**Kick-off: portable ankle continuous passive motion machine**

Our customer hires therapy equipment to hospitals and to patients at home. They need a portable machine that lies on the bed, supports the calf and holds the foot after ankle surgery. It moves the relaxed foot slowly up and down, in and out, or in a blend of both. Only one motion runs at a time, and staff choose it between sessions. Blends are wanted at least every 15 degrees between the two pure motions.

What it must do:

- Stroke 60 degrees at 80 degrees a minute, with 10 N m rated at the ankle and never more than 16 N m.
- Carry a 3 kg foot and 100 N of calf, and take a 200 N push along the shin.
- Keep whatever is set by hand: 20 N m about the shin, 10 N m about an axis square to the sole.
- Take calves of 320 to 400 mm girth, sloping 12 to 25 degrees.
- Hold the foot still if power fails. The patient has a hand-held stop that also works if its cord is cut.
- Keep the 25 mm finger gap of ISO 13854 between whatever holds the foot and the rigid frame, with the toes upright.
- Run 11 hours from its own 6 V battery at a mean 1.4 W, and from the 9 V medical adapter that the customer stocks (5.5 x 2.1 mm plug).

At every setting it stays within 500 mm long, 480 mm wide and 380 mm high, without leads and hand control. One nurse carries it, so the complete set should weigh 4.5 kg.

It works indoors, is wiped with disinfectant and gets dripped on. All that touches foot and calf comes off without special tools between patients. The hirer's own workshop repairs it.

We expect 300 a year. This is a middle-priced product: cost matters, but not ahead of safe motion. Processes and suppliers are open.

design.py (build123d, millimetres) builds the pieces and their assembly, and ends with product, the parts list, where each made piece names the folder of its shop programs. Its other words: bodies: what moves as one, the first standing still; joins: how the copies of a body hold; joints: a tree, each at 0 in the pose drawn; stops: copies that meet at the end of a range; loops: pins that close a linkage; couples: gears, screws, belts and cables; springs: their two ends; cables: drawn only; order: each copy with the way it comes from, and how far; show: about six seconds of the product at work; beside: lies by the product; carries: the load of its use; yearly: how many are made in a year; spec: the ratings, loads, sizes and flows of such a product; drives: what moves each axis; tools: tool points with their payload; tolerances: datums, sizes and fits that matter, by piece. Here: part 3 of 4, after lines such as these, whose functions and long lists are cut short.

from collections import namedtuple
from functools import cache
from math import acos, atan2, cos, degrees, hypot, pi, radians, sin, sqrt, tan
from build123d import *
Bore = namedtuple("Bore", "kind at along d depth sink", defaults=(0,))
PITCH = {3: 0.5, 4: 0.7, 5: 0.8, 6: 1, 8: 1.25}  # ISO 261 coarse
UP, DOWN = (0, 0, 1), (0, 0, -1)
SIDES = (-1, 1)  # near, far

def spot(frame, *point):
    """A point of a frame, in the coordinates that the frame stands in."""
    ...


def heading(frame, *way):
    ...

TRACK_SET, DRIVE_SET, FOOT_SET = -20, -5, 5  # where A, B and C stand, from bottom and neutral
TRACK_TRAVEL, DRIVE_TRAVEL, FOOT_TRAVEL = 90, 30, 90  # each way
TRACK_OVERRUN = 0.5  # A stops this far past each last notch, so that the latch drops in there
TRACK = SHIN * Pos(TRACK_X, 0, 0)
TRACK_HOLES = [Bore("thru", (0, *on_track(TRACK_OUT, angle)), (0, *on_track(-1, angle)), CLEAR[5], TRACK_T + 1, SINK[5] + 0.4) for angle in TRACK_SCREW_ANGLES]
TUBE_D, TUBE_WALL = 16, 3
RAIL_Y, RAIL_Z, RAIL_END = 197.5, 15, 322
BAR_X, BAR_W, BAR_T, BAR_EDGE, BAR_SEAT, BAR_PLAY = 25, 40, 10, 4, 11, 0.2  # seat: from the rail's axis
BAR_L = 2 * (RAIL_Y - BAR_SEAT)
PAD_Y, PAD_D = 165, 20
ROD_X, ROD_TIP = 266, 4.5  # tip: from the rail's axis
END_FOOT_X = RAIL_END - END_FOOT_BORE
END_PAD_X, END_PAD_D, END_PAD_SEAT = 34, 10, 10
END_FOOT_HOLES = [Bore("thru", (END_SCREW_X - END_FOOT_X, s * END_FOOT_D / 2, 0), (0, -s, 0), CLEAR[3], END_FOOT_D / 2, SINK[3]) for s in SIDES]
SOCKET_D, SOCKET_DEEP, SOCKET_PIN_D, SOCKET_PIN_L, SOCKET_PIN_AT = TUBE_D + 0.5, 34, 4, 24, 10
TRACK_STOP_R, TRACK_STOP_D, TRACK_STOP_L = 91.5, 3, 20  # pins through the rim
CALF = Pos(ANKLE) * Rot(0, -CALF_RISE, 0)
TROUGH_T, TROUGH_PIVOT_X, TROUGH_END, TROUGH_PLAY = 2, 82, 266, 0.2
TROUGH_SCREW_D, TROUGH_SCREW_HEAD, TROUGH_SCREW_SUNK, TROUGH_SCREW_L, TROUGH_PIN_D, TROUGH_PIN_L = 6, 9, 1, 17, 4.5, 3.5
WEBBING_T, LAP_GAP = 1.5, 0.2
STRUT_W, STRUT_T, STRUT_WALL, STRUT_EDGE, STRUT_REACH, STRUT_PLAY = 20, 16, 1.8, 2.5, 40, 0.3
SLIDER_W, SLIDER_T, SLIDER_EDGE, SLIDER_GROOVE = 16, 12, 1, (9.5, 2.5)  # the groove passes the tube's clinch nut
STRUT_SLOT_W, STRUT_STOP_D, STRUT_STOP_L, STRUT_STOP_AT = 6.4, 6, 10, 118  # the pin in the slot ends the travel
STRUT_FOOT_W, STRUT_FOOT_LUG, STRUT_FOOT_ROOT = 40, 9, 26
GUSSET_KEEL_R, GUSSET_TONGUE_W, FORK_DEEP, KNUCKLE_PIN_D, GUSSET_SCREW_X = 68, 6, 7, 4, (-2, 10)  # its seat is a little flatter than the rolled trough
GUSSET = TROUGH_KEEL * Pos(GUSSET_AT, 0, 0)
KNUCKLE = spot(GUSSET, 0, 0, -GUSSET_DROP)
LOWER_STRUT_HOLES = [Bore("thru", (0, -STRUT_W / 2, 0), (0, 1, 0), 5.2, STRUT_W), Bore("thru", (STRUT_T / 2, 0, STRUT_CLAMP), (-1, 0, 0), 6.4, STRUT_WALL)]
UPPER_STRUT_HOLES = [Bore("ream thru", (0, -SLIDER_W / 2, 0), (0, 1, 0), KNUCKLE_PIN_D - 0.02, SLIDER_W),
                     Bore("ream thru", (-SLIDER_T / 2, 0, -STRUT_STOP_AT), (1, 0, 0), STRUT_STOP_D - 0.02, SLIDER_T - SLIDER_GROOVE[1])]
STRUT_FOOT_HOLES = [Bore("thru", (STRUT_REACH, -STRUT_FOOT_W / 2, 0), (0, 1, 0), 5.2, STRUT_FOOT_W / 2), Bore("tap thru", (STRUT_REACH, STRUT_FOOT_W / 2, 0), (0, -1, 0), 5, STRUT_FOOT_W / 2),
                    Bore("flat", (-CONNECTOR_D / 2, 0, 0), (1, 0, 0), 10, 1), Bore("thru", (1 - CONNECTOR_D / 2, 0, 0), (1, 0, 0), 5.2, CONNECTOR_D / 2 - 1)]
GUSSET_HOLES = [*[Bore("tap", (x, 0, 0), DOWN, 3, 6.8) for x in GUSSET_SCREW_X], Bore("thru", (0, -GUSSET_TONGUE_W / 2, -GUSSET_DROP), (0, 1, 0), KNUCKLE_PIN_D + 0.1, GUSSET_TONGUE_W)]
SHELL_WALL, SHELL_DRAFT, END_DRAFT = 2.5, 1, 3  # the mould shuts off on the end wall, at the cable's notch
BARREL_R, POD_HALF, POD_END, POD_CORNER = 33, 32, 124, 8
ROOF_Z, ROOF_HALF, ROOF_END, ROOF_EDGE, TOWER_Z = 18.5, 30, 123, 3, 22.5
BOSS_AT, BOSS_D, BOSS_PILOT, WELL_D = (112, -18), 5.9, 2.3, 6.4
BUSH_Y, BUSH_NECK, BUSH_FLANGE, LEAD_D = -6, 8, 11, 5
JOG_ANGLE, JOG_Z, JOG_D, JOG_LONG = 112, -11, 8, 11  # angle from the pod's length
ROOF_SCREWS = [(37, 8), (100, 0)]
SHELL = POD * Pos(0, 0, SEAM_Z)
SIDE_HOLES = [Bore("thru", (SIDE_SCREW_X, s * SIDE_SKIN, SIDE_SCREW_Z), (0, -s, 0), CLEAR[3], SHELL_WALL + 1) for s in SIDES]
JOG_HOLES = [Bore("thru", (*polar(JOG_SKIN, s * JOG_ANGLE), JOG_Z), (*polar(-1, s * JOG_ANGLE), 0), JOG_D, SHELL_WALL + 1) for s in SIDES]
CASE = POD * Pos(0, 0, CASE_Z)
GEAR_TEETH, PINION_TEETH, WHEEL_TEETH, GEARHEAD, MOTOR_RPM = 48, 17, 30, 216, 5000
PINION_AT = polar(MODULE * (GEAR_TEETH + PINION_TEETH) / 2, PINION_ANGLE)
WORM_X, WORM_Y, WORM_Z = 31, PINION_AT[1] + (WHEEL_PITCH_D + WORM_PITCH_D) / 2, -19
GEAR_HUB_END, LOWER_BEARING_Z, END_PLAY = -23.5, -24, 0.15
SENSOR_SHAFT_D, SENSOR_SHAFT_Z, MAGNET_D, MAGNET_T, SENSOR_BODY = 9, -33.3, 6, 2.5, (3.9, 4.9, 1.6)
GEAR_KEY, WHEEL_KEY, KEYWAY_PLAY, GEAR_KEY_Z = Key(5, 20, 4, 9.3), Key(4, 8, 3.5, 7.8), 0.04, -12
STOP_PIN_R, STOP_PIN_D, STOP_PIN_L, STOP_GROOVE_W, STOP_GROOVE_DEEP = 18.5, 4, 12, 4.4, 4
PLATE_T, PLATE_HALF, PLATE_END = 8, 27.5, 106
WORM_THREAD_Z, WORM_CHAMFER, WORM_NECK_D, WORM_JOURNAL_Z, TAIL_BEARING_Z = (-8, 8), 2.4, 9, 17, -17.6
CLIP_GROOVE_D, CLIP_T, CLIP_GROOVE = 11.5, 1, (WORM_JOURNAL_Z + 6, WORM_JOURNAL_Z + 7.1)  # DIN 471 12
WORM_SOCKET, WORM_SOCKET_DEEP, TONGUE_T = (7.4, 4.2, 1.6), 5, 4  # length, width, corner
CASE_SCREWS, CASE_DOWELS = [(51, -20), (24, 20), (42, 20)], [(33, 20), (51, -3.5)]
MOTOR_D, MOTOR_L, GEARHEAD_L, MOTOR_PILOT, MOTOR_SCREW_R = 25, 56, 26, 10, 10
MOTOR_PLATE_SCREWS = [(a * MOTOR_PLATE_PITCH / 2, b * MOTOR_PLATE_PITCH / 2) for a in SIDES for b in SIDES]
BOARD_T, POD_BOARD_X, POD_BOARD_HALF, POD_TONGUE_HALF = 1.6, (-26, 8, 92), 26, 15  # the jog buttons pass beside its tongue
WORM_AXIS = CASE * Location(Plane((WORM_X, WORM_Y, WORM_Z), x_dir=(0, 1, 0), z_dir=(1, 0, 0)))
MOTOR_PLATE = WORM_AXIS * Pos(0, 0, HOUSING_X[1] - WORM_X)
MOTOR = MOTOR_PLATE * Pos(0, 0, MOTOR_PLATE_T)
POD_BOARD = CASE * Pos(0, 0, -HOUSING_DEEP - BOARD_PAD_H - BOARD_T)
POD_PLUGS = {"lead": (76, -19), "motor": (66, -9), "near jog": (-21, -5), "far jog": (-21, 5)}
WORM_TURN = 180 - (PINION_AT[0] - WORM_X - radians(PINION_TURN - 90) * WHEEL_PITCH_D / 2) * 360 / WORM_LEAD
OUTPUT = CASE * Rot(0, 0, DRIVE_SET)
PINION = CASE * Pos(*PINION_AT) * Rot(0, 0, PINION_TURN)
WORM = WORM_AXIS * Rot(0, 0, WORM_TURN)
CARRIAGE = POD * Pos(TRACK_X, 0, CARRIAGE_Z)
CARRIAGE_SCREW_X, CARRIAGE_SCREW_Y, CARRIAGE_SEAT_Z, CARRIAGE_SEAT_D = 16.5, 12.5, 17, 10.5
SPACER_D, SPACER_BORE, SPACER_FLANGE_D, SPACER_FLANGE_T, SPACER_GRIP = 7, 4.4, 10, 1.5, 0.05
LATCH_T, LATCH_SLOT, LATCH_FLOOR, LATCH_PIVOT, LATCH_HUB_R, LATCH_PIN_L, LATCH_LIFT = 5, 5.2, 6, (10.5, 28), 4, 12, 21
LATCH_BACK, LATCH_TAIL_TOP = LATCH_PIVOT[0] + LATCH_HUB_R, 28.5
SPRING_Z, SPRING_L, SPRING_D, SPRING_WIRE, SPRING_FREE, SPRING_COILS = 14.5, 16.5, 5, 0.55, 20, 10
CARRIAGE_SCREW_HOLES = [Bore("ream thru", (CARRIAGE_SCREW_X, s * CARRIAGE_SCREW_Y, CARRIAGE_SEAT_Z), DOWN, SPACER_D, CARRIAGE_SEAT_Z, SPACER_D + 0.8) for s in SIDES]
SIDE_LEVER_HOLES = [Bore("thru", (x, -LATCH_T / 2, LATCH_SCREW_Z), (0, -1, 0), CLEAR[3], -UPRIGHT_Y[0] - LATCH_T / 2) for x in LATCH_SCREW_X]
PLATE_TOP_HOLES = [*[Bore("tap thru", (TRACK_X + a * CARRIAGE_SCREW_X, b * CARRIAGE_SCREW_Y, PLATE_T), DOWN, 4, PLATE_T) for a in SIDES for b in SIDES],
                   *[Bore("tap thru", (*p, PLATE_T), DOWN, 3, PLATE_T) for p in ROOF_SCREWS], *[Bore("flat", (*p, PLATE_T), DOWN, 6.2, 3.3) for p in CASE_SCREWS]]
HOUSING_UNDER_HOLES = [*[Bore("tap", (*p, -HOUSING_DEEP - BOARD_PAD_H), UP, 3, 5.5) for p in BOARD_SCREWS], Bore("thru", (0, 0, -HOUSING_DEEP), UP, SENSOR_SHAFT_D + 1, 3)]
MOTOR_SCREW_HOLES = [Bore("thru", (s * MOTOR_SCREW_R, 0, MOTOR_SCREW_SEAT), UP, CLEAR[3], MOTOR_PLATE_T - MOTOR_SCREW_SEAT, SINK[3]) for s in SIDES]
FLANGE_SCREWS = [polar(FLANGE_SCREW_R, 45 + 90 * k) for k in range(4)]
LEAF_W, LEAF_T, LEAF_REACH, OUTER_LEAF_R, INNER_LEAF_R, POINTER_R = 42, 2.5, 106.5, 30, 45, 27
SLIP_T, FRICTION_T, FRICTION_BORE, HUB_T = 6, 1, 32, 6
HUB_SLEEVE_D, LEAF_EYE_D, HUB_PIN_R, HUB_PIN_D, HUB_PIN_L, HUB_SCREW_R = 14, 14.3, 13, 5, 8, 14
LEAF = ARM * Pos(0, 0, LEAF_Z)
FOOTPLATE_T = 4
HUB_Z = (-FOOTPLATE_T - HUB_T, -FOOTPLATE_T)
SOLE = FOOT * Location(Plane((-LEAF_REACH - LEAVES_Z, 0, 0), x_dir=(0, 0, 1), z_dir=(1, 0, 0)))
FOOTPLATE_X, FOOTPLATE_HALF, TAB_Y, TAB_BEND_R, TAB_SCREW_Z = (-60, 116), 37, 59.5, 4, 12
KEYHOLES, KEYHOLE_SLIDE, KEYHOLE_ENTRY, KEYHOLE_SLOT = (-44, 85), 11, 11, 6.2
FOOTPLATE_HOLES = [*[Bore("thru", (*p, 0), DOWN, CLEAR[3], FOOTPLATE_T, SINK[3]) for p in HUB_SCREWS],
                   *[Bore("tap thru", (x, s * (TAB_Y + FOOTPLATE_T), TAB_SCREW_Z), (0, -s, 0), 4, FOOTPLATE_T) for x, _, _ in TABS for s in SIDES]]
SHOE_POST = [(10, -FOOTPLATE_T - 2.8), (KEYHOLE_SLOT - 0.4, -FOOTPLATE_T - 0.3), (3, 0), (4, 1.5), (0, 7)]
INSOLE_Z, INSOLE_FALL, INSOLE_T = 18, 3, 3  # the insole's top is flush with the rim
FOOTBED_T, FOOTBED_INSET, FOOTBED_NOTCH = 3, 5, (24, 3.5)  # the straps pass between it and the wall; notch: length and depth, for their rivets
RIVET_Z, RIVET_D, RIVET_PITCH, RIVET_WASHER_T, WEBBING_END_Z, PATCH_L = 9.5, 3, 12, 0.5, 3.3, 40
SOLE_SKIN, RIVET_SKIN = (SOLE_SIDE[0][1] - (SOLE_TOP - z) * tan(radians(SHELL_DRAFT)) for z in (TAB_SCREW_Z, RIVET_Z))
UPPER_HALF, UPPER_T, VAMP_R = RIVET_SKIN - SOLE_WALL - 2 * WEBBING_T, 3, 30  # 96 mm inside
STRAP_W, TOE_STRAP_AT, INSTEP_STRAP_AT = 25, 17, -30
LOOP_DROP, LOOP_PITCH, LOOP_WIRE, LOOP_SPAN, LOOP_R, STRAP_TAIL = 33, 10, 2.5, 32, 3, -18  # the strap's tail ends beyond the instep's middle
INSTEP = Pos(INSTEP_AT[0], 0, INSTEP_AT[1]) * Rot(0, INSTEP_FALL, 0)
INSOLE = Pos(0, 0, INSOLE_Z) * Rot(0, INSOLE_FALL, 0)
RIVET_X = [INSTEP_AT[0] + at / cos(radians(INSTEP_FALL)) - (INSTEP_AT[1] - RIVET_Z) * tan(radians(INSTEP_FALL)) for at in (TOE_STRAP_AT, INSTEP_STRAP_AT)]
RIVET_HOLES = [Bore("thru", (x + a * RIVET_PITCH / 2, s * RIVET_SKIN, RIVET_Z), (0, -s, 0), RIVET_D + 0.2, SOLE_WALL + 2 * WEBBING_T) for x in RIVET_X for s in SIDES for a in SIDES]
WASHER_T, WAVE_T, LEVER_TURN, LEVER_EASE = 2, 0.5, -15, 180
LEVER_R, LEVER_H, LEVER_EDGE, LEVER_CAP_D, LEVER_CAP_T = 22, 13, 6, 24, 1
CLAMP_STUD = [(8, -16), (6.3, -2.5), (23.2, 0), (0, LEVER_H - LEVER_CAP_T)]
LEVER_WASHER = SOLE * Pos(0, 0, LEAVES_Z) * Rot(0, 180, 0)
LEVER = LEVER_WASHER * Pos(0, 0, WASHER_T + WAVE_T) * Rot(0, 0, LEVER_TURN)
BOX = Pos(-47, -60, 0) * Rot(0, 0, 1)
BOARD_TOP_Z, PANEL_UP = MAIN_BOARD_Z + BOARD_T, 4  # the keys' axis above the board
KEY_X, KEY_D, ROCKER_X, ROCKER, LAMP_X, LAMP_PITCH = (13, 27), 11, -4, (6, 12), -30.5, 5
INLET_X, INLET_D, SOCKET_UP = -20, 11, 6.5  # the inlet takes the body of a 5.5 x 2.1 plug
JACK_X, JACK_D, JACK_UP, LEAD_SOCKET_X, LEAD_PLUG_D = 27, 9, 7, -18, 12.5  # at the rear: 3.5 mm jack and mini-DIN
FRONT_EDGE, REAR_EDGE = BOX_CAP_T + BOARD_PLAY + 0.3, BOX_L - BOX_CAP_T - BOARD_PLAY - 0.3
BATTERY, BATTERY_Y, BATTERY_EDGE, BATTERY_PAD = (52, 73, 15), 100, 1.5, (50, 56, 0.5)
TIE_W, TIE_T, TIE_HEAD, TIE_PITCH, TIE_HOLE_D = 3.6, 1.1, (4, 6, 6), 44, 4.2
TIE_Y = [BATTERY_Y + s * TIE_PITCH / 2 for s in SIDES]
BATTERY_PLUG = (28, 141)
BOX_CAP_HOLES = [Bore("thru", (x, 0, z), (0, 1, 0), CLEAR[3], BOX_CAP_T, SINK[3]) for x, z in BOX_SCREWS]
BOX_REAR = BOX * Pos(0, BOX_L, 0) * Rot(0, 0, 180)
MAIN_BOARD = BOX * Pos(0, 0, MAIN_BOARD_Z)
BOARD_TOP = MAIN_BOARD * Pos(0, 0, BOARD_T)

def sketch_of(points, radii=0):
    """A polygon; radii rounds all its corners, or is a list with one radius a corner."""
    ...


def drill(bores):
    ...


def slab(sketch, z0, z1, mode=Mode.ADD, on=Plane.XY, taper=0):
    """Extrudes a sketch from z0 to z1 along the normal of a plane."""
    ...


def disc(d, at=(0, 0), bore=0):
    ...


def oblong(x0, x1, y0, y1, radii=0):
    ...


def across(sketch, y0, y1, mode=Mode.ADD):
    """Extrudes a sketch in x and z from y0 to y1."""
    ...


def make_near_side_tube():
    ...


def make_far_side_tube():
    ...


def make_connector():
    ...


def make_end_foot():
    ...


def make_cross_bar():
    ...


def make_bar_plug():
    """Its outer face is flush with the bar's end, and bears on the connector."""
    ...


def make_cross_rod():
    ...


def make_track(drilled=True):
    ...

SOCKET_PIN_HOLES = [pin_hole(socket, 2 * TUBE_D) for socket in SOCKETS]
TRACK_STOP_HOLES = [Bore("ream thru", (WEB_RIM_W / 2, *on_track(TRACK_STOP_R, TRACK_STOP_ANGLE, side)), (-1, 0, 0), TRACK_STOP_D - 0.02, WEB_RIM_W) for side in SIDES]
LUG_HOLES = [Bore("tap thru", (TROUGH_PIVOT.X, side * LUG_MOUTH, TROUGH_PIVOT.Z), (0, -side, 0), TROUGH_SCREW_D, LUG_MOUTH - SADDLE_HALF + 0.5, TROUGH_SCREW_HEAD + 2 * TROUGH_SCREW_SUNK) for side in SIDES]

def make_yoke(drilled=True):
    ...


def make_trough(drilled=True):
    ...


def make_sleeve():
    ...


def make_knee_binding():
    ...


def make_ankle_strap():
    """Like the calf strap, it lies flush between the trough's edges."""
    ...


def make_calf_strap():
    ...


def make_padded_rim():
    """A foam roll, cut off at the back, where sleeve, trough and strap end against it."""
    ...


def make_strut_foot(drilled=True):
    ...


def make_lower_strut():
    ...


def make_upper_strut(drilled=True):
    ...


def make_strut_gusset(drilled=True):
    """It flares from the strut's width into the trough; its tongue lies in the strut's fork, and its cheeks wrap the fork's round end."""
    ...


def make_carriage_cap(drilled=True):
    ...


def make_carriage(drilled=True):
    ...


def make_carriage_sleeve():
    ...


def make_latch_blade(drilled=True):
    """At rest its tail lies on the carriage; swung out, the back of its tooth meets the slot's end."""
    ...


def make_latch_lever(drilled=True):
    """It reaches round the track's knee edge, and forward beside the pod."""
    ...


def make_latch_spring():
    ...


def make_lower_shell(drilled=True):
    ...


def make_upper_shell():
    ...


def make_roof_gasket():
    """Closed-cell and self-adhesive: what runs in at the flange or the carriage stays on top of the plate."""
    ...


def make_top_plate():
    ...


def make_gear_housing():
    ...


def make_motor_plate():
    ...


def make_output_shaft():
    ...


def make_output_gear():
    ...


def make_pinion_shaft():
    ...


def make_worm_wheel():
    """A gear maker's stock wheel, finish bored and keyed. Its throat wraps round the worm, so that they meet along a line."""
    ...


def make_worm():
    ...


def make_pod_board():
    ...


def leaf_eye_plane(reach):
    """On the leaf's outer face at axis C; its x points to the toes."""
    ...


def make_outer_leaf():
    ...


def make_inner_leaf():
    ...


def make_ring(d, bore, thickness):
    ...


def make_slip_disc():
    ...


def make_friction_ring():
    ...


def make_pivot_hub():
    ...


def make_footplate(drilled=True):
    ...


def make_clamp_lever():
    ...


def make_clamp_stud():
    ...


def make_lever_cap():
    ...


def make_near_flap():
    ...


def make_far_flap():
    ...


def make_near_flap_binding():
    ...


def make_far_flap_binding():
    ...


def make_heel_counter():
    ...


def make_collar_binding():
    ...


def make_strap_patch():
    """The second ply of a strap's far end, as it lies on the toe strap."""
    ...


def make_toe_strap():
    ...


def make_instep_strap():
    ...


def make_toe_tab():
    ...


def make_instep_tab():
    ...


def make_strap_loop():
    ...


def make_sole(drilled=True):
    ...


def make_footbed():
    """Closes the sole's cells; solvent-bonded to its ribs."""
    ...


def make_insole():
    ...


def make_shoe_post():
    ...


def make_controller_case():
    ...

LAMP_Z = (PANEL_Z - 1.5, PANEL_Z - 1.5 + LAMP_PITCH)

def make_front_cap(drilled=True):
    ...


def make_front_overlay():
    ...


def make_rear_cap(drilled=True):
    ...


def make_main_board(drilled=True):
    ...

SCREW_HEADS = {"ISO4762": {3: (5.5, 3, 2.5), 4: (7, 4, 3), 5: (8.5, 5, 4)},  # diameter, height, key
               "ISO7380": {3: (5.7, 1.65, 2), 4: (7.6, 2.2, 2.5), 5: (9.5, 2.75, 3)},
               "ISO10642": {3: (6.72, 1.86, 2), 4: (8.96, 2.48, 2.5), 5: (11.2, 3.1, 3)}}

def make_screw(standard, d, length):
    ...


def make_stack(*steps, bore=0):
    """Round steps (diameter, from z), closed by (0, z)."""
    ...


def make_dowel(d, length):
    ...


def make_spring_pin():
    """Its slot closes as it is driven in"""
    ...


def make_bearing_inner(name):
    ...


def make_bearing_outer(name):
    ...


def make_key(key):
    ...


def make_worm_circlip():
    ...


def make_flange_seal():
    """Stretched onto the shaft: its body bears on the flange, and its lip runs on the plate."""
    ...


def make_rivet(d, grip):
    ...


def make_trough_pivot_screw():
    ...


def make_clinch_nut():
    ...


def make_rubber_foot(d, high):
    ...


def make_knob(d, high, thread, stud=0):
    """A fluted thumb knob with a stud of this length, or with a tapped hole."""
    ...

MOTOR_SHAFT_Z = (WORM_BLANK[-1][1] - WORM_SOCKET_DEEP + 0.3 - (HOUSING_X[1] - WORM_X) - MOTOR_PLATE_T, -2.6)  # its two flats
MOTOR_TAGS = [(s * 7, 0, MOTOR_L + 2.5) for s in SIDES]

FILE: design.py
def make_gear_motor():
    with BuildPart() as part:
        add(make_stack((MOTOR_PILOT, -2), (MOTOR_D, 0), (MOTOR_D - 0.6, GEARHEAD_L), (7, MOTOR_L), (0, MOTOR_L + 1.5)))
        slab(disc(6.1), -2, 8, Mode.SUBTRACT)
        for x, y, z in MOTOR_TAGS:
            slab(oblong(x - 0.25, x + 0.25, -1, 1), MOTOR_L, z)
        drill([Bore("flat", (s * MOTOR_SCREW_R, 0, 0), UP, 3, 6) for s in SIDES])
    return part.part


def make_gear_motor_shaft():
    with BuildPart() as part:
        slab(disc(6), MOTOR_SHAFT_Z[0], 7.95)
        for side in SIDES:
            slab(oblong(-4, 4, side * TONGUE_T / 2, side * 4), *MOTOR_SHAFT_Z, Mode.SUBTRACT)
    return part.part


def make_angle_sensor():
    """SOIC-8; each row of leads is drawn as one strip"""
    wide, long, high = SENSOR_BODY
    with BuildPart() as part:
        slab(oblong(-wide / 2, wide / 2, -long / 2, long / 2), 0, high)
        slab(oblong(-3, 3, -2.1, 2.1), 0, 0.3)
    return part.part


PLUG_H = 8


def make_jog_button():
    return make_stack((4, -JOG_LONG), (JOG_D, 2 - JOG_LONG), (12, 0), (7, 1.2), (0, 3))


def make_plug(poles):
    """A JST PH header with its keyed plug."""
    half = poles + 1
    with BuildPart() as part:
        slab(oblong(-half, half, -2.25, 2.25), 0, 6)
        slab(oblong(0.1 - half, half - 0.1, -1.6, 1.6), 6, PLUG_H)
    return part.part


def make_pod_cable_bush():
    wall = SHELL_WALL + 0.3
    return make_stack((BUSH_FLANGE, -wall - 1.5), (BUSH_NECK, -wall), (BUSH_FLANGE, 0), (8, 2), (7, 7), (0, 12), bore=LEAD_D)


def make_panel_part(body, nose, proud):
    """A part at the board's edge: a body (width, length, height), and a nose drawn in x and z that comes out through the cap."""
    wide, long, high = body
    with BuildPart() as part:
        slab(oblong(-wide / 2, wide / 2, 0, long), 0, high)
        across(nose, -FRONT_EDGE - proud, 0)
    return part.part


def make_limit_key():
    with BuildPart() as part:
        add(make_panel_part((7.4, 7, 7.4), disc(3.5, (0, PANEL_UP)), 0))
        across(disc(KEY_D, (0, PANEL_UP)), -FRONT_EDGE - 2.5, -1)
        fillet(part.edges().sort_by(Axis.Y)[0], 1)
    return part.part


def make_power_switch():
    with BuildPart() as part:
        add(make_panel_part((7, 9, 10), oblong(-2, 2, 1, 7), -1))
        side = [(-0.8, -ROCKER[1] / 2), (-0.8, ROCKER[1] / 2), (-FRONT_EDGE - 3, ROCKER[1] / 2), (-FRONT_EDGE - 1, 0), (-FRONT_EDGE - 0.7, -ROCKER[1] / 2)]
        slab(sketch_of([(y, z + PANEL_UP) for y, z in side]), -ROCKER[0] / 2, ROCKER[0] / 2, on=Plane.YZ)
    return part.part


def make_socket(body, up, bore, pin=0):
    """A socket at the board's edge: its body (width, length, height), and its bore at this height."""
    wide, long, high = body
    with BuildPart() as part:
        slab(oblong(-wide / 2, wide / 2, 0, long), 0, high)
        across(disc(bore, (0, up), pin), 0, long - 3, Mode.SUBTRACT)
    return part.part


def make_supply_socket():
    return make_socket((9, 14.5, 11), SOCKET_UP, 6.3, 2)


def make_lead_socket():
    return make_socket((14, 12.8, 13), SOCKET_UP, 9)


JACK_NOSE = 4


def make_hand_switch_jack():
    with BuildPart() as part:
        slab(oblong(-4.1, 4.1, JACK_NOSE, JACK_NOSE + 14), 0, 12.3)
        across(disc(6, (0, JACK_UP)), 0, JACK_NOSE)
        across(disc(3.5, (0, JACK_UP)), 0, 15, Mode.SUBTRACT)
    return part.part


DRIVE_PLUG = [(9, -7), (LEAD_PLUG_D, 0), (9, 20), (7, 26), (0, 34)]
HAND_PLUG = [(3.5, -14), (JACK_D, 0), (5.5, 18), (0, 28)]
HAND_SWITCH_D, HAND_SWITCH_L, HAND_CORD_D = 24, 90, 3.5


def make_hand_switch():
    """A grip with the button in its end, and the cord's sleeve at the other."""
    r = HAND_SWITCH_D / 2
    with BuildPart() as part:
        with BuildSketch(Plane.XZ):
            add(sketch_of([(0, -14), (3, -14), (4, 0), (r - 3, 0), (r, 25), (r, HAND_SWITCH_L), (7, HAND_SWITCH_L), (7, HAND_SWITCH_L + 5), (0, HAND_SWITCH_L + 5)], [0, 0, 0, 3, 60, 3, 0, 2, 0]))
        revolve(axis=Axis.Z)
    return part.part


def make_lamp_block():
    lamps = [disc(3, (0, z - BOARD_TOP_Z)) for z in LAMP_Z]
    with BuildPart() as part:
        add([make_panel_part((4.6, 8, 9.7), lamp, 0.3) for lamp in lamps])
    return part.part


def make_battery():
    wide, long, high = BATTERY
    with BuildPart() as part:
        slab(oblong(-long / 2, long / 2, 0, high, 7), -wide / 2, wide / 2, on=Plane.YZ)
        fillet(part.faces().filter_by(Axis.X).edges(), BATTERY_EDGE)
    return part.part


def make_battery_pad():
    wide, long, thick = BATTERY_PAD
    with BuildPart() as part:
        Box(wide, long, thick, align=(Align.CENTER, Align.CENTER, Align.MIN))
    return part.part


def make_battery_tie():
    """Drawn tight round pack and board, with its head at the pack's side and its tail cut off."""
    half, top, (out, wide, high) = BATTERY[0] / 2, BATTERY_PAD[2] + BATTERY[2], TIE_HEAD
    with BuildPart() as part:
        across(oblong(-half - TIE_T, half + TIE_T, -BOARD_T - TIE_T, top + TIE_T, BATTERY_EDGE + TIE_T), -TIE_W / 2, TIE_W / 2)
        across(oblong(-half, half, -BOARD_T, top, BATTERY_EDGE), -TIE_W / 2, TIE_W / 2, Mode.SUBTRACT)
        across(oblong(half, half + out, (top - high) / 2, (top + high) / 2), -wide / 2, wide / 2)
    return part.part


def head_on(bore, back=0):
    """Where a screw stands that goes in through this hole."""
    return Location(Plane(Vector(bore.at) - Vector(bore.along) * back, z_dir=-Vector(bore.along)))


# ======================================== Assembly

BASE = Pos(0, 0, RAIL_Z)
RAILS = [BASE * Pos(0, side * RAIL_Y, 0) for side in SIDES]
STRUT_FOOT = BASE * Pos(ROD_X, 0, 0)
UPPER_STRUT = Pos(KNUCKLE)
LOWER_STRUT = STRUT_FOOT * Pos(STRUT_REACH, 0, 0)
CARRIAGE_CAP = CARRIAGE * Rot(0, 0, 180)
LOOPS = [INSTEP * Pos(at, UPPER_HALF + 2 * WEBBING_T, -LOOP_DROP - LOOP_PITCH / 2) * Rot(90, 0, 0) for at in (TOE_STRAP_AT, INSTEP_STRAP_AT)]
PINION_SEATS = [CASE * Pos(*PINION_AT, z) for z in (0, LOWER_BEARING_Z - 5)]
SHAFT_SEATS = [CASE * Pos(0, 0, LOWER_BEARING_Z - 6), WORM_AXIS * Pos(0, 0, WORM_JOURNAL_Z)]
TAIL_SEAT = WORM_AXIS * Pos(0, 0, TAIL_BEARING_Z)
POD_TOP = POD_BOARD * Pos(0, 0, BOARD_T)
POD_BUSH = SHELL * Pos(POD_END + 0.05, BUSH_Y, 0) * Rot(0, 90, 0)
DRIVE_PLUG_AT, HAND_PLUG_AT = (BOARD_TOP * Pos(x, REAR_EDGE, up) * Rot(-90, 0, 0) for x, up in ((LEAD_SOCKET_X, SOCKET_UP), (JACK_X, JACK_UP)))
HAND_SWITCH = Pos(390, 150, HAND_SWITCH_D / 2) * Rot(90, 0, 0)  # on the bed, at the patient's side
STRUT_KNOB_STUD = 8
STRUT_NUT = LOWER_STRUT * head_on(LOWER_STRUT_HOLES[1], -STRUT_WALL) * Rot(180, 0, 0)
STRUT_KNOB = LOWER_STRUT * head_on(LOWER_STRUT_HOLES[1], STRUT_KNOB_STUD + SLIDER_T + STRUT_WALL - SLIDER_GROOVE[1] - STRUT_T)

if __name__ == "__main__":
    cap, button, sunk = (lambda d, length, standard=name: make_screw(standard, d, length) for name in SCREW_HEADS)
    connector, bar_plug, end_foot, loop, shoe_post = make_connector(), make_bar_plug(), make_end_foot(), make_strap_loop(), make_shoe_post()
    bar_pad, end_pad = make_rubber_foot(PAD_D, RAIL_Z - BAR_T / 2), make_rubber_foot(END_PAD_D, RAIL_Z - END_PAD_SEAT)
    inner, outer, shaft_inner, shaft_outer = (make(name) for name in ("6800", "6901") for make in (make_bearing_inner, make_bearing_outer))
    pivot_screw, socket_pin = make_trough_pivot_screw(), make_spring_pin()
    rivet, rivet_washer = make_rivet(RIVET_D, RIVET_HOLES[0].depth + RIVET_WASHER_T), make_ring(7, 3.2, RIVET_WASHER_T)
    dowel, track_stop, insert = make_dowel(3, 10), make_dowel(TRACK_STOP_D, TRACK_STOP_L), make_stack((5, -6), (0, 0), bore=4)
    small_plug, lead_plug, jog_button, limit_key = make_plug(2), make_plug(8), make_jog_button(), make_limit_key()
    sole_knob, carriage_sleeve, strap_patch, battery_tie = make_knob(10, 6, 4, 8), make_carriage_sleeve(), make_strap_patch(), make_battery_tie()
    assembly = Compound(children=[
        RAILS[0] * make_near_side_tube(),  # Near side tube-1
        RAILS[1] * make_far_side_tube(),  # Far side tube-1
        *[rail * Rot(turn, 0, 0) * connector for rail, turn in zip(RAILS, (0, 180))],  # Connector
        *[rail * Pos(END_FOOT_X, 0, 0) * end_foot for rail in RAILS],  # End foot
        BASE * Pos(BAR_X, 0, 0) * make_cross_bar(),  # Cross bar-1
        *[BASE * Pos(BAR_X, side * BAR_L / 2, 0) * Rot(0, 0, turn) * bar_plug for side, turn in zip(SIDES, (180, 0))],  # Bar plug
        STRUT_FOOT * make_cross_rod(),  # Cross rod-1
        *[rail * Pos(BAR_X, side * TUBE_D / 2, 0) * Rot(-side * 90, 0, 0) * cap(5, 30) for rail, side in zip(RAILS, SIDES)],  # Bar screw
        *[rail * Pos(ROD_X, side * TUBE_D / 2, 0) * Rot(-side * 90, 0, 0) * button(5, 30) for rail, side in zip(RAILS, SIDES)],  # Rod screw
        *[rail * Pos(END_FOOT_X, 0, 0) * head_on(hole, -0.04) * sunk(3, 6) for rail in RAILS for hole in END_FOOT_HOLES],  # End foot screw
        *[BASE * Pos(BAR_X, side * PAD_Y, -BAR_T / 2) * bar_pad for side in SIDES],  # Bar pad
        *[rail * Pos(END_FOOT_X + END_PAD_X, 0, -END_PAD_SEAT) * end_pad for rail in RAILS],  # End pad
        TRACK * make_yoke(),  # Yoke-1
        *[TRACK * head_on(hole, -(hole.depth + SOCKET_PIN_L) / 2) * socket_pin for hole in SOCKET_PIN_HOLES],  # Socket pin
        TRACK * make_track(),  # Track-1
        *[TRACK * head_on(hole, -0.25) * sunk(5, 16) for hole in TRACK_HOLES],  # Track screw
        *[TRACK * head_on(hole, -(hole.depth + TRACK_STOP_L) / 2) * track_stop for hole in TRACK_STOP_HOLES],  # Track stop pin
        CALF * make_trough(),  # Trough-1
        *[TRACK * head_on(hole, -TROUGH_SCREW_SUNK) * pivot_screw for hole in LUG_HOLES],  # Trough screw
        GUSSET * make_strut_gusset(),  # Strut gusset-1
        *[GUSSET * head_on(hole, TROUGH_T + 0.05) * button(3, 8) for hole in GUSSET_HOLES[:2]],  # Gusset screw
        STRUT_FOOT * make_strut_foot(),  # Strut foot-1
        STRUT_FOOT * head_on(STRUT_FOOT_HOLES[3]) * button(5, 16),  # Strut foot screw-1
        STRUT_FOOT * head_on(STRUT_FOOT_HOLES[0]) * make_knob(20, 15, 5, STRUT_FOOT_W),  # Strut foot knob-1
        LOWER_STRUT * make_lower_strut(),  # Lower strut-1
        UPPER_STRUT * make_upper_strut(),  # Upper strut-1
        STRUT_NUT * make_clinch_nut(),  # Strut nut-1
        STRUT_KNOB * make_knob(18, 12, 5, STRUT_KNOB_STUD),  # Strut knob-1
        UPPER_STRUT * head_on(UPPER_STRUT_HOLES[0], -SLIDER_W) * make_dowel(KNUCKLE_PIN_D, SLIDER_W),  # Strut pivot pin-1
        UPPER_STRUT * head_on(UPPER_STRUT_HOLES[1], STRUT_WALL - STRUT_STOP_L) * make_dowel(STRUT_STOP_D, STRUT_STOP_L),  # Strut stop pin-1
        CALF * make_sleeve(),  # Sleeve-1
        CALF * make_knee_binding(),  # Knee binding-1
        CALF * make_padded_rim(),  # Padded rim-1
        CALF * make_ankle_strap(),  # Ankle strap-1
        CALF * make_calf_strap(),  # Calf strap-1

        CARRIAGE * make_carriage(),  # Carriage-1
        CARRIAGE_CAP * make_carriage_cap(),  # Carriage cap-1
        *[half * head_on(hole, -CARRIAGE_SEAT_Z) * carriage_sleeve for half in (CARRIAGE, CARRIAGE_CAP) for hole in CARRIAGE_SCREW_HOLES],  # Carriage sleeve
        *[half * head_on(hole, SPACER_FLANGE_T) * cap(4, 25) for half in (CARRIAGE, CARRIAGE_CAP) for hole in CARRIAGE_SCREW_HOLES],  # Carriage screw
        CARRIAGE * make_latch_blade(),  # Latch blade-1
        CARRIAGE * make_latch_lever(),  # Latch lever-1
        *[CARRIAGE * head_on(hole, -hole.depth) * Rot(180, 0, 0) * button(3, 16) for hole in SIDE_LEVER_HOLES],  # Latch screw
        CARRIAGE * Pos(LATCH_BACK, 0, SPRING_Z) * Rot(0, 90, 0) * make_latch_spring(),  # Latch spring-1
        CARRIAGE * Pos(LATCH_PIVOT[0], -LATCH_PIN_L / 2, LATCH_PIVOT[1]) * Rot(-90, 0, 0) * make_dowel(3, LATCH_PIN_L),  # Latch pin-1
        SHELL * make_upper_shell(),  # Upper shell-1
        SHELL * make_lower_shell(),  # Lower shell-1
        *[SHELL * Pos(*point, ROOF_Z - 0.04) * sunk(3, 8) for point in ROOF_SCREWS],  # Roof screw
        *[SHELL * head_on(hole) * button(3, 8) for hole in SIDE_HOLES],  # Side screw
        SHELL * Pos(*BOSS_AT, -SHELL_WALL) * Rot(180, 0, 0) * make_stack((2.9, -9.5), (5.5, 0), (0, 2.4)),  # Shell screw-1
        *[SHELL * head_on(hole) * jog_button for hole in JOG_HOLES],  # Jog button
        POD_BUSH * make_pod_cable_bush(),  # Pod cable bush-1
        CASE * make_top_plate(),  # Top plate-1
        CASE * Pos(0, 0, PLATE_T) * make_roof_gasket(),  # Roof gasket-1
        CASE * make_gear_housing(),  # Gear housing-1
        *[CASE * Pos(*point, -5) * dowel for point in CASE_DOWELS],  # Housing dowel
        *[CASE * head_on(hole, -hole.depth) * cap(3, 12) for hole in PLATE_TOP_HOLES[-3:]],  # Housing screw
        OUTPUT * make_output_shaft(),  # Output shaft-1
        OUTPUT * make_output_gear(),  # Output gear-1
        OUTPUT * Pos(0, 0, GEAR_KEY_Z) * make_key(GEAR_KEY),  # Gear key-1
        OUTPUT * Pos(0, 0, PLATE_T) * make_flange_seal(),  # Flange seal-1
        OUTPUT * Pos(-STOP_PIN_R, 0, STOP_GROOVE_DEEP - 0.5 - STOP_PIN_L) * make_dowel(STOP_PIN_D, STOP_PIN_L),  # Drive stop pin-1
        CASE * make_bearing_outer("6902"),  # Main bearing outer ring-1
        CASE * make_bearing_inner("6902"),  # Main bearing inner ring-1
        *[seat * shaft_outer for seat in SHAFT_SEATS],  # Shaft bearing outer ring
        *[seat * shaft_inner for seat in SHAFT_SEATS],  # Shaft bearing inner ring
        *[seat * outer for seat in PINION_SEATS],  # Bearing outer ring
        *[seat * inner for seat in PINION_SEATS],  # Bearing inner ring
        TAIL_SEAT * make_bearing_outer("686"),  # Tail bearing outer ring-1
        TAIL_SEAT * make_bearing_inner("686"),  # Tail bearing inner ring-1
        PINION * make_pinion_shaft(),  # Pinion shaft-1
        PINION * Pos(0, 0, WORM_Z) * make_worm_wheel(),  # Worm wheel-1
        PINION * Pos(0, 0, WORM_Z) * make_key(WHEEL_KEY),  # Wheel key-1
        WORM * make_worm(),  # Worm-1
        WORM * Pos(0, 0, CLIP_GROOVE[0]) * make_worm_circlip(),  # Worm circlip-1

        MOTOR_PLATE * make_motor_plate(),  # Motor plate-1
        MOTOR * make_gear_motor(),  # Gear motor-1
        MOTOR * Rot(0, 0, WORM_TURN) * make_gear_motor_shaft(),  # Gear motor shaft-1
        *[MOTOR_PLATE * head_on(hole, -0.04) * sunk(3, 8) for hole in MOTOR_SCREW_HOLES],  # Motor screw
        *[MOTOR * Pos(*point) * cap(3, 10) for point in MOTOR_PLATE_SCREWS],  # Motor plate screw
        POD_BOARD * make_pod_board(),  # Pod board-1
        *[CASE * head_on(hole, BOARD_T) * button(3, 6) for hole in HOUSING_UNDER_HOLES[:-1]],  # Board screw
        POD_TOP * make_angle_sensor(),  # Angle sensor-1
        OUTPUT * Pos(0, 0, SENSOR_SHAFT_Z) * make_dowel(MAGNET_D, MAGNET_T),  # Sensor magnet-1
        *[POD_TOP * Pos(*POD_PLUGS[name]) * small_plug for name in ("motor", "near jog", "far jog")],  # Two-pole plug
        POD_TOP * Pos(*POD_PLUGS["lead"]) * lead_plug,  # Lead plug-1

        LEAF * make_outer_leaf(),  # Outer leaf-1
        LEAF * make_inner_leaf(),  # Inner leaf-1
        *[LEAF * Pos(*point, 2 * LEAF_T) * button(4, 10) for point in FLANGE_SCREWS],  # Leaf screw
        LEAF * Location(leaf_eye_plane(LEAF_REACH - LEAF_T)) * make_slip_disc(),  # Slip disc-1
        SOLE * make_footplate(),  # Footplate-1
        SOLE * make_pivot_hub(),  # Pivot hub-1
        SOLE * Pos(0, 0, HUB_Z[0] - FRICTION_T) * make_friction_ring(),  # Friction ring-1
        SOLE * Pos(HUB_PIN_R, 0, HUB_Z[0] - FRICTION_T - LEAF_T + 0.3) * make_dowel(HUB_PIN_D, HUB_PIN_L),  # Footplate stop pin-1
        *[SOLE * head_on(hole, -0.04) * sunk(3, 10) for hole in FOOTPLATE_HOLES[:4]],  # Hub screw
        LEVER_WASHER * make_ring(24, 8.4, WASHER_T),  # Clamp washer-1
        LEVER_WASHER * Pos(0, 0, WASHER_T) * make_ring(16, 8.4, WAVE_T),  # Wave spring-1
        LEVER * make_clamp_lever(),  # Clamp lever-1
        LEVER * make_clamp_stud(),  # Clamp stud-1
        LEVER * Pos(0, 0, LEVER_H - LEVER_CAP_T) * make_lever_cap(),  # Lever cap-1
        *[SOLE * head_on(hole, 8 - (TAB_Y + FOOTPLATE_T - SOLE_SKIN)) * sole_knob for hole in FOOTPLATE_HOLES[4:]],  # Sole thumb screw
        SOLE * make_sole(),  # Sole-1
        SOLE * INSOLE * Pos(0, 0, -INSOLE_T - FOOTBED_T) * make_footbed(),  # Footbed-1
        SOLE * INSOLE * Pos(0, 0, -INSOLE_T) * make_insole(),  # Insole-1
        *[SOLE * Pos(x, 0, 0) * Rot(180, 0, 0) * insert for x in KEYHOLES],  # Sole insert
        *[SOLE * Pos(x, 0, 0) * shoe_post for x in KEYHOLES],  # Shoe post
        SOLE * make_near_flap(),  # Near flap-1
        SOLE * make_far_flap(),  # Far flap-1
        SOLE * make_heel_counter(),  # Heel counter-1
        SOLE * make_near_flap_binding(),  # Near flap binding-1
        SOLE * make_far_flap_binding(),  # Far flap binding-1
        SOLE * make_collar_binding(),  # Collar binding-1
        SOLE * make_toe_strap(),  # Toe strap-1
        SOLE * make_instep_strap(),  # Instep strap-1
        SOLE * make_toe_tab(),  # Toe tab-1
        SOLE * make_instep_tab(),  # Instep tab-1
        *[SOLE * Pos(x - RIVET_X[0], 0, 0) * strap_patch for x in RIVET_X],  # Strap patch
        *[SOLE * place * loop for place in LOOPS],  # Strap loop
        *[SOLE * head_on(hole) * rivet for hole in RIVET_HOLES],  # Strap rivet
        *[SOLE * head_on(hole, -hole.depth - RIVET_WASHER_T) * rivet_washer for hole in RIVET_HOLES],  # Rivet washer

        BOX * make_controller_case(),  # Controller case-1
        BOX * make_front_cap(),  # Front cap-1
        BOX * make_front_overlay(),  # Front overlay-1
        BOX_REAR * make_rear_cap(),  # Rear cap-1
        *[end * head_on(hole, -0.04) * sunk(3, 10) for end in (BOX, BOX_REAR) for hole in BOX_CAP_HOLES],  # Cap screw
        MAIN_BOARD * make_main_board(),  # Main board-1
        *[BOARD_TOP * Pos(x, FRONT_EDGE, 0) * limit_key for x in KEY_X],  # Limit key
        BOARD_TOP * Pos(ROCKER_X, FRONT_EDGE, 0) * make_power_switch(),  # Power switch-1
        BOARD_TOP * Pos(JACK_X, REAR_EDGE, 0) * Rot(0, 0, 180) * make_hand_switch_jack(),  # Hand switch jack-1
        BOARD_TOP * Pos(LAMP_X, FRONT_EDGE, 0) * make_lamp_block(),  # Lamp block-1
        BOARD_TOP * Pos(INLET_X, FRONT_EDGE, 0) * make_supply_socket(),  # Supply socket-1
        BOARD_TOP * Pos(0, BATTERY_Y, 0) * make_battery_pad(),  # Battery pad-1
        BOARD_TOP * Pos(0, BATTERY_Y, BATTERY_PAD[2]) * make_battery(),  # Battery-1
        *[BOARD_TOP * Pos(0, y, 0) * battery_tie for y in TIE_Y],  # Battery tie
        BOARD_TOP * Pos(*BATTERY_PLUG) * make_plug(3),  # Battery plug-1
        BOARD_TOP * Pos(LEAD_SOCKET_X, REAR_EDGE, 0) * Rot(0, 0, 180) * make_lead_socket(),  # Lead socket-1
        DRIVE_PLUG_AT * make_stack(*DRIVE_PLUG),  # Drive plug-1
        HAND_PLUG_AT * make_stack(*HAND_PLUG),  # Hand switch plug-1
        HAND_SWITCH * make_hand_switch(),  # Hand switch-1
    ])


# ======================================== Product

SATIN, WHITE, PALE, BLUE_CLOTH, DARK_CLOTH = "#c4c3b8 anodised aluminium", "#efeee8 plastic", "#c3c8bd fabric", "#4d5f6e fabric", "#1f2029 fabric"


def made(material, finish=None, **more):
    return {"material": material, **({"finish": finish} if finish else {}), **more}


def thread(male, d, z0, z1, x=0):
    return {"male": male, "d": d, "pitch": PITCH[d], "from": [x, 0, z0], "to": [x, 0, z1]}


MADE = {
    "Near side tube": made("aluminium 6063-T6", SATIN), "Far side tube": made("aluminium 6063-T6", SATIN),
    "Connector": made("PA6", WHITE), "End foot": made("PA6", WHITE), "Strut foot": made("acetal (POM)", "#9c9c90 plastic"),
    "Cross bar": made("aluminium 6061-T6", "#9c9c90 anodised aluminium"), "Bar plug": made("aluminium 6061-T6"), "Cross rod": made("aluminium 6061-T6", SATIN),
    "Yoke": made("aluminium A356", "#d6d5c4 paint"), "Track": made("aluminium 6061-T6", "#e0e0da anodised aluminium"),
    "Trough": made("aluminium 5052-H32", "#6f6e69 paint"), "Strut gusset": made("acetal (POM)", "#6f6e69 plastic"),
    "Lower strut": made("aluminium 6063-T6", "#8d8c85 anodised aluminium"), "Upper strut": made("aluminium 6061-T6", "#8d8c85 anodised aluminium"),
    "Sleeve": made("fabric", PALE), "Ankle strap": made("fabric", PALE), "Calf strap": made("fabric", PALE), "Knee binding": made("fabric", PALE), "Padded rim": made("foam", "#a9aca6 fabric"),
    "Carriage": made("acetal (POM)", WHITE), "Carriage cap": made("acetal (POM)", WHITE), "Carriage sleeve": made("stainless steel 303"),
    "Latch blade": made("stainless steel 420"), "Latch lever": made("acetal (POM)", WHITE), "Latch spring": made("stainless steel 304"),
    "Upper shell": made("PC-ABS", WHITE), "Lower shell": made("PC-ABS", WHITE), "Roof gasket": made("foam", "black rubber"),
    "Top plate": made("aluminium 6061-T6"), "Gear housing": made("aluminium 6061-T6"), "Motor plate": made("aluminium 6061-T6"),
    "Output shaft": made("stainless steel 303"), "Output gear": made("alloy steel 42CrMo4"), "Pinion shaft": made("alloy steel 42CrMo4"),
    "Worm": made("alloy steel 42CrMo4"), "Pod board": made("FR4"),
    "Outer leaf": made("stainless spring steel 301", "stainless steel"), "Inner leaf": made("stainless spring steel 301", "stainless steel"), "Slip disc": made("PTFE", WHITE),
    "Footplate": made("aluminium 5052-H32", "#a9a89c anodised aluminium"), "Pivot hub": made("aluminium 7075-T6", SATIN), "Friction ring": made("rubber NBR", "black rubber"),
    "Clamp lever": made("ABS", WHITE), "Clamp stud": made("stainless steel 303", threads=[thread(True, 8, CLAMP_STUD[1][1], CLAMP_STUD[0][1])]), "Lever cap": made("ABS", "#5c6288 plastic"),
    "Sole": made("ABS", WHITE), "Shoe post": made("stainless steel 303", threads=[thread(True, 4, 0, SHOE_POST[-1][1])]),
    "Footbed": made("ABS", WHITE), "Insole": made("fabric", DARK_CLOTH), "Near flap": made("fabric", BLUE_CLOTH), "Far flap": made("fabric", BLUE_CLOTH), "Heel counter": made("fabric", BLUE_CLOTH),
    "Near flap binding": made("fabric", BLUE_CLOTH), "Far flap binding": made("fabric", BLUE_CLOTH), "Collar binding": made("fabric", BLUE_CLOTH),
    "Toe strap": made("fabric", DARK_CLOTH), "Instep strap": made("fabric", DARK_CLOTH), "Toe tab": made("fabric", DARK_CLOTH), "Instep tab": made("fabric", DARK_CLOTH),
    "Strap patch": made("fabric", DARK_CLOTH), "Strap loop": made("stainless steel 304", "chrome"),
    "Controller case": made("aluminium 6063-T6", "#b9b8b4 anodised aluminium"), "Front cap": made("aluminium 5052-H32", "#d9d8d2 paint"), "Rear cap": made("aluminium 5052-H32", "#d9d8d2 paint"), "Main board": made("FR4"),
    "Front overlay": made("PET", "#d9d8d2 plastic"),
}
# Screws into metal go in with medium thread lock, but for those that touch the shells, which it would crack. All bearings are sealed, 2RS.
STANDARD = {
    "Bar screw": "ISO4762 M5x30", "Rod screw": "ISO7380 M5x30", "End foot screw": "ISO10642 M3x6", "Track screw": "ISO10642 M5x16",
    "Track stop pin": "ISO2338 3x20", "Gusset screw": "ISO7380 M3x8", "Strut foot screw": "ISO7380 M5x16", "Strut nut": "CLINCH M5", "Strut pivot pin": "ISO2338 4x16", "Strut stop pin": "ISO2338 6x10",
    "Latch screw": "ISO7380 M3x16",
    "Bar pad": "FOOT 20x10", "End pad": "FOOT 10x5", "Carriage screw": "ISO4762 M4x25", "Roof screw": "ISO10642 M3x8", "Side screw": "ISO7380 M3x8",
    "Shell screw": "TAPPING 2.9x9.5", "Housing dowel": "ISO2338 3x10", "Housing screw": "ISO4762 M3x12",
    "Main bearing outer ring": "BEARING 6902", "Main bearing inner ring": "BEARING 6902", "Shaft bearing outer ring": "BEARING 6901", "Shaft bearing inner ring": "BEARING 6901",
    "Bearing outer ring": "BEARING 6800", "Bearing inner ring": "BEARING 6800",
    "Tail bearing outer ring": "BEARING 686", "Tail bearing inner ring": "BEARING 686", "Motor screw": "ISO10642 M3x8", "Motor plate screw": "ISO4762 M3x10", "Board screw": "ISO7380 M3x6",
    "Leaf screw": "ISO7380 M4x10", "Hub screw": "ISO10642 M3x10", "Sole insert": "INSERT M4x6", "Cap screw": "ISO10642 M3x10", "Strap rivet": "RIVET 3x6.5", "Rivet washer": "ISO7089 M3",
}


def unit(name, material, finish, grams, **more):
    return {"bought": name, "material": material, "finish": finish, "grams": grams, **more}


MOTOR_NAME = f"{MOTOR_D} mm planetary gear motor, brushed DC 6 V 2 W, {MOTOR_RPM} rpm, {GEARHEAD}:1, rated 0.45 N m, EMC capacitors"
UNITS = {
    "Strut foot knob": unit("thumb screw M5x40, 20 mm knob", "PA6", WHITE, 10, threads=[thread(True, 5, 0, -STRUT_FOOT_W)]),
    "Strut knob": unit("thumb screw M5x8, 18 mm knob", "PA6", WHITE, 4, threads=[thread(True, 5, 0, -STRUT_KNOB_STUD)]),
    "Trough screw": unit("countersunk socket screw M6x17 with a dog point 4.5 x 3.5", "stainless steel 303", "stainless steel", 4.2, threads=[thread(True, TROUGH_SCREW_D, (TROUGH_SCREW_D - TROUGH_SCREW_HEAD) / 2, -TROUGH_SCREW_L)]),
    "Sole thumb screw": unit("thumb screw M4x8, 10 mm knob", "PA6", WHITE, 1, threads=[thread(True, 4, 0, -8)]),
    "Clamp washer": unit("large washer ISO 7093 M8", "stainless steel 304", "stainless steel", 6),
    "Wave spring": unit("wave spring washer 16 x 8.4, 1.6 mm free, 25 N when nearly flat", "stainless spring steel 301", "stainless steel", 0.4),
    "Latch pin": unit("grooved pin ISO 8741 3x12", "stainless steel 303", "stainless steel", 0.7), "Socket pin": unit("slotted spring pin ISO 8752 4x24", "stainless spring steel 301", "stainless steel", 1.4),
    "Drive stop pin": unit("hardened dowel pin ISO 8734 4x12", "bearing steel 100Cr6", "steel", 1.2), "Footplate stop pin": unit("hardened dowel pin ISO 8734 5x8", "stainless steel 420", "stainless steel", 1.2),
    "Gear key": unit("parallel key DIN 6885 A 5x5x20", "steel C45", "steel", 3.7), "Wheel key": unit("parallel key DIN 6885 A 4x4x8", "steel C45", "steel", 1),
    "Worm wheel": unit("throated worm wheel, module 1, 30 teeth, right hand, for a 12 mm worm, bore 12 H7 with keyway", "phosphor bronze", "bronze", 49),
    "Worm circlip": unit("circlip DIN 471 12x1", "spring steel", "blackened steel", 0.5, flexible=True), "Flange seal": unit("V-ring VA-20", "rubber NBR", "black rubber", 1.5),
    "Gear motor": unit(MOTOR_NAME, "steel DC01", "zinc steel", 115, threads=[thread(False, 3, 0, 6, s * MOTOR_SCREW_R) for s in SIDES]),
    "Gear motor shaft": unit(MOTOR_NAME, "steel C45", "steel", 4),
    "Angle sensor": unit("absolute magnetic encoder MT6701CT, SOIC-8, 3.3 V 10 mA, analogue output", "PBT-GF30", "black plastic", 0.1),
    "Sensor magnet": unit("diametrically magnetised disc magnet 6 x 2.5, nickel-plated", "NdFeB", "nickel", 0.5),
    "Jog button": unit("snap-in push button 8 mm, 24 V 0.1 A, with 70 mm leads", "PA6", "#8c8a84 plastic", 2),
    "Two-pole plug": unit("JST PH header and plug, 2 poles, 2 A", "PA6", "white plastic", 0.3), "Lead plug": unit("JST PH header and plug, 8 poles, 2 A", "PA6", "white plastic", 1),
    "Pod cable bush": unit("strain relief grommet moulded on the 5 mm drive lead, for a 2.8 mm wall", "rubber EPDM", "black rubber", 1),
    "Drive plug": unit("mini-DIN plug, 8 poles, 1 A, moulded on the drive lead", "PVC", "black plastic", 7), "Lead socket": unit("mini-DIN socket, 8 poles, 1 A, right-angle", "PBT-GF30", "black plastic", 5),
    "Hand switch": unit("patient's pendant with a latching changeover push button, 24 V 0.1 A, on a 2 m cord", "ABS", WHITE, 35),
    "Hand switch plug": unit("3.5 mm plug, 3 poles, moulded on the pendant's cord", "PVC", "black plastic", 3),
    "Limit key": unit("right-angle key switch with 11 mm cap, 12 V 50 mA", "PA6", "#4f7fae plastic", 1.5),
    "Power switch": unit("right-angle rocker switch, 30 V 3 A", "PA6", "#8c8a84 plastic", 3),
    "Hand switch jack": unit("3.5 mm jack socket, 3 poles, right-angle (SJ1-3533NG type)", "PA6", "black plastic", 2),
    "Lamp block": unit("two-level LED indicator, 3 mm, green and amber, 3 mA", "PA6", "#55604c plastic", 0.6),
    "Supply socket": unit("DC socket 5.5 x 2.1 (DC-005 type) for a 9 V medical adapter, 2 A", "PBT-GF30", "black plastic", 2),
    "Battery": unit("NiMH battery pack, 5 AA cells, 6 V 2.8 Ah, with resettable fuse and 10 k thermistor", "PVC", "#3c7a48 plastic", 158),
    "Battery plug": unit("JST PH header and plug, 3 poles, 2 A", "PA6", "white plastic", 0.4), "Battery pad": unit("double-sided foam tape 50 x 0.5, 56 long", "foam", "black rubber", 0.8),
    "Battery tie": unit("cable tie 200 x 3.6, 180 N", "PA6", "white plastic", 0.8, flexible=True),
}


def copies(name, *numbers):
    return [f"{name}-{n}" for n in numbers or (1,)]


def ones(*names):
    return [f"{name}-1" for name in names]


def at(frame, *point):
    return [round(v, 3) for v in spot(frame, *point)]


def way(frame, *along):
    return [round(v, 6) for v in heading(frame, *along)]


def put(names, frame=None, along=UP, travel=0, **more):
    """A step of the order: the copies come from this way of a frame."""
    names = names if isinstance(names, list) else [names if names[0] == "@" or names[-1].isdigit() else f"{names}-1"]
    return {"put": names, **({"from": way(frame, *along), "travel": travel} if frame else {}), **more}


def screws(name, frame, holes, travel=40, first=1):
    return [put(f"{name}-{n}", frame, tuple(-Vector(hole.along)), travel) for n, hole in enumerate(holes, first)]


def group(name, steps, *how, **more):
    return [{"group": name, "steps": steps}, put(f"@{name}", *how, **more)]


def rings(name, n=1):
    return [f"{name} outer ring-{n}", f"{name} inner ring-{n}"]


def lead(body, frame, point, along):
    return [body, at(frame, *point), way(frame, *along)]


X, Y, BACK, NEAR = (1, 0, 0), (0, 1, 0), (-1, 0, 0), (0, -1, 0)
WORLD, RIVETS = Location(), range(1, len(RIVET_HOLES) + 1)

BODIES = {
    "frame": ones("Cross bar"),
    "trough": [*ones("Trough", "Strut gusset", "Sleeve", "Knee binding", "Padded rim", "Ankle strap", "Calf strap"), *copies("Gusset screw", 1, 2)],
    "lower strut": ones("Lower strut", "Strut nut", "Strut knob"),
    "upper strut": ones("Upper strut", "Strut pivot pin", "Strut stop pin"),
    "pod": [*ones("Carriage", "Carriage cap", "Latch pin", "Latch spring", "Upper shell", "Lower shell", "Roof gasket", "Shell screw", "Pod cable bush", "Top plate", "Gear housing", "Main bearing outer ring",
                  "Tail bearing outer ring", "Motor plate", "Gear motor", "Pod board", "Angle sensor", "Lead plug"),
            *[copy for name, count in {"Carriage sleeve": 4, "Carriage screw": 4, "Roof screw": 2, "Side screw": 2, "Jog button": 2, "Housing dowel": 2, "Housing screw": 3, "Bearing outer ring": 2, "Motor screw": 2,
                                       "Shaft bearing outer ring": 2, "Motor plate screw": 4, "Board screw": 3, "Two-pole plug": 3}.items() for copy in copies(name, *range(1, count + 1))]],
    "latch": [*ones("Latch blade", "Latch lever"), *copies("Latch screw", 1, 2)],
    "arm": [*ones("Output shaft", "Output gear", "Gear key", "Flange seal", "Drive stop pin", "Main bearing inner ring", "Shaft bearing inner ring", "Sensor magnet", "Outer leaf", "Inner leaf", "Slip disc"), *copies("Leaf screw", 1, 2, 3, 4)],
    "pinion": [*ones("Pinion shaft", "Worm wheel", "Wheel key"), *copies("Bearing inner ring", 1, 2)],
    "worm": [*ones("Worm", "Worm circlip", "Gear motor shaft", "Tail bearing inner ring"), "Shaft bearing inner ring-2"],
    "foot": [*ones("Footplate", "Pivot hub", "Friction ring", "Sole", "Footbed", "Insole", "Near flap", "Far flap", "Heel counter", "Toe strap", "Instep strap", "Toe tab", "Instep tab", "Footplate stop pin"),
             *copies("Hub screw", 1, 2, 3, 4), *copies("Sole thumb screw", 1, 2, 3, 4), *copies("Sole insert", 1, 2), *copies("Shoe post", 1, 2), *copies("Strap loop", 1, 2), *ones("Clamp washer", "Wave spring"),
             *copies("Strap patch", 1, 2), *copies("Strap rivet", *RIVETS), *copies("Rivet washer", *RIVETS), *ones("Near flap binding", "Far flap binding", "Collar binding")],
    "lever": ones("Clamp lever", "Clamp stud", "Lever cap"),
}

JOINS = {
    # The sole's knurled inserts are pressed in hot, and the two plugs hold by the grip of their contacts
    "press": [("Latch pin-1", "Carriage-1"), ("Housing dowel-1", "Gear housing-1"), ("Housing dowel-2", "Gear housing-1"), ("Worm wheel-1", "Pinion shaft-1"), ("Output gear-1", "Output shaft-1"),
              ("Drive stop pin-1", "Output gear-1"), ("Footplate stop pin-1", "Pivot hub-1"), *[(pin, "Yoke-1") for pin in (*copies("Socket pin", 1, 2), *copies("Track stop pin", 1, 2))],
              *[(f"Carriage sleeve-{n}", half) for n, half in enumerate(ones(*["Carriage"] * 2, *["Carriage cap"] * 2), 1)],
              ("Main bearing outer ring-1", "Top plate-1"), ("Main bearing inner ring-1", "Output shaft-1"), ("Shaft bearing inner ring-1", "Output shaft-1"), ("Flange seal-1", "Output shaft-1"),
              ("Bearing outer ring-1", "Top plate-1"), ("Bearing inner ring-2", "Pinion shaft-1"), ("Shaft bearing inner ring-2", "Worm-1"), ("Tail bearing outer ring-1", "Gear housing-1"),
              ("Sole insert-1", "Sole-1"), ("Sole insert-2", "Sole-1"), ("Strut nut-1", "Lower strut-1"), ("Strut pivot pin-1", "Upper strut-1"), ("Strut stop pin-1", "Upper strut-1"),
              ("Drive plug-1", "Lead socket-1"), ("Hand switch plug-1", "Hand switch jack-1")],
    # The sleeve lies on self-adhesive hook-and-loop, and lifts off for washing
    "glue": [("Bar plug-1", "Cross bar-1"), ("Bar plug-2", "Cross bar-1"), ("Bar pad-1", "Cross bar-1"), ("Bar pad-2", "Cross bar-1"), ("End pad-1", "End foot-1"), ("End pad-2", "End foot-2"), ("Sleeve-1", "Trough-1"),
             ("Friction ring-1", "Pivot hub-1"), ("Clamp stud-1", "Clamp lever-1"), ("Lever cap-1", "Clamp lever-1"), ("Footbed-1", "Sole-1"), ("Insole-1", "Footbed-1"), ("Roof gasket-1", "Top plate-1"),
             ("Near side tube-1", "Yoke-1"), ("Far side tube-1", "Yoke-1"), ("Sensor magnet-1", "Output shaft-1"),
             ("Battery pad-1", "Main board-1"), ("Battery-1", "Battery pad-1"), ("Front overlay-1", "Front cap-1")],
    "tie": [(tie, copy) for tie in copies("Battery tie", 1, 2) for copy in ones("Battery", "Main board")],
    # Each strap is sewn at one end, and closes at the other by hook-and-loop
    "sew": [("Ankle strap-1", "Sleeve-1"), ("Calf strap-1", "Sleeve-1"), *[(copy, "Insole-1") for copy in ones("Near flap", "Far flap", "Heel counter")],
            *[(copy, "Heel counter-1") for copy in ones("Near flap", "Far flap")], *[(copy, "Far flap-1") for copy in ones("Toe strap", "Instep strap")], *[(copy, "Near flap-1") for copy in ones("Toe tab", "Instep tab")],
            ("Strap patch-1", "Toe strap-1"), ("Strap patch-2", "Instep strap-1"), *[(copy, "Sleeve-1") for copy in ones("Knee binding", "Padded rim")],
            ("Near flap binding-1", "Near flap-1"), ("Far flap binding-1", "Far flap-1"), ("Collar binding-1", "Heel counter-1")],
    "snap": [("Jog button-1", "Lower shell-1"), ("Jog button-2", "Lower shell-1"), ("Worm circlip-1", "Worm-1")],
    "solder": [*[(copy, "Pod board-1") for copy in (*ones("Angle sensor", "Lead plug"), *copies("Two-pole plug", 1, 2, 3))],
               *[(copy, "Main board-1") for copy in (*ones("Power switch", "Hand switch jack", "Lamp block", "Supply socket", "Lead socket", "Battery plug"), *copies("Limit key", 1, 2))]],
}

TRACK_RANGE, DRIVE_RANGE, FOOT_RANGE = ([side * travel - stands for side in SIDES] for travel, stands in ((TRACK_TRAVEL + TRACK_OVERRUN, TRACK_SET), (DRIVE_TRAVEL, DRIVE_SET), (FOOT_TRAVEL, FOOT_SET)))
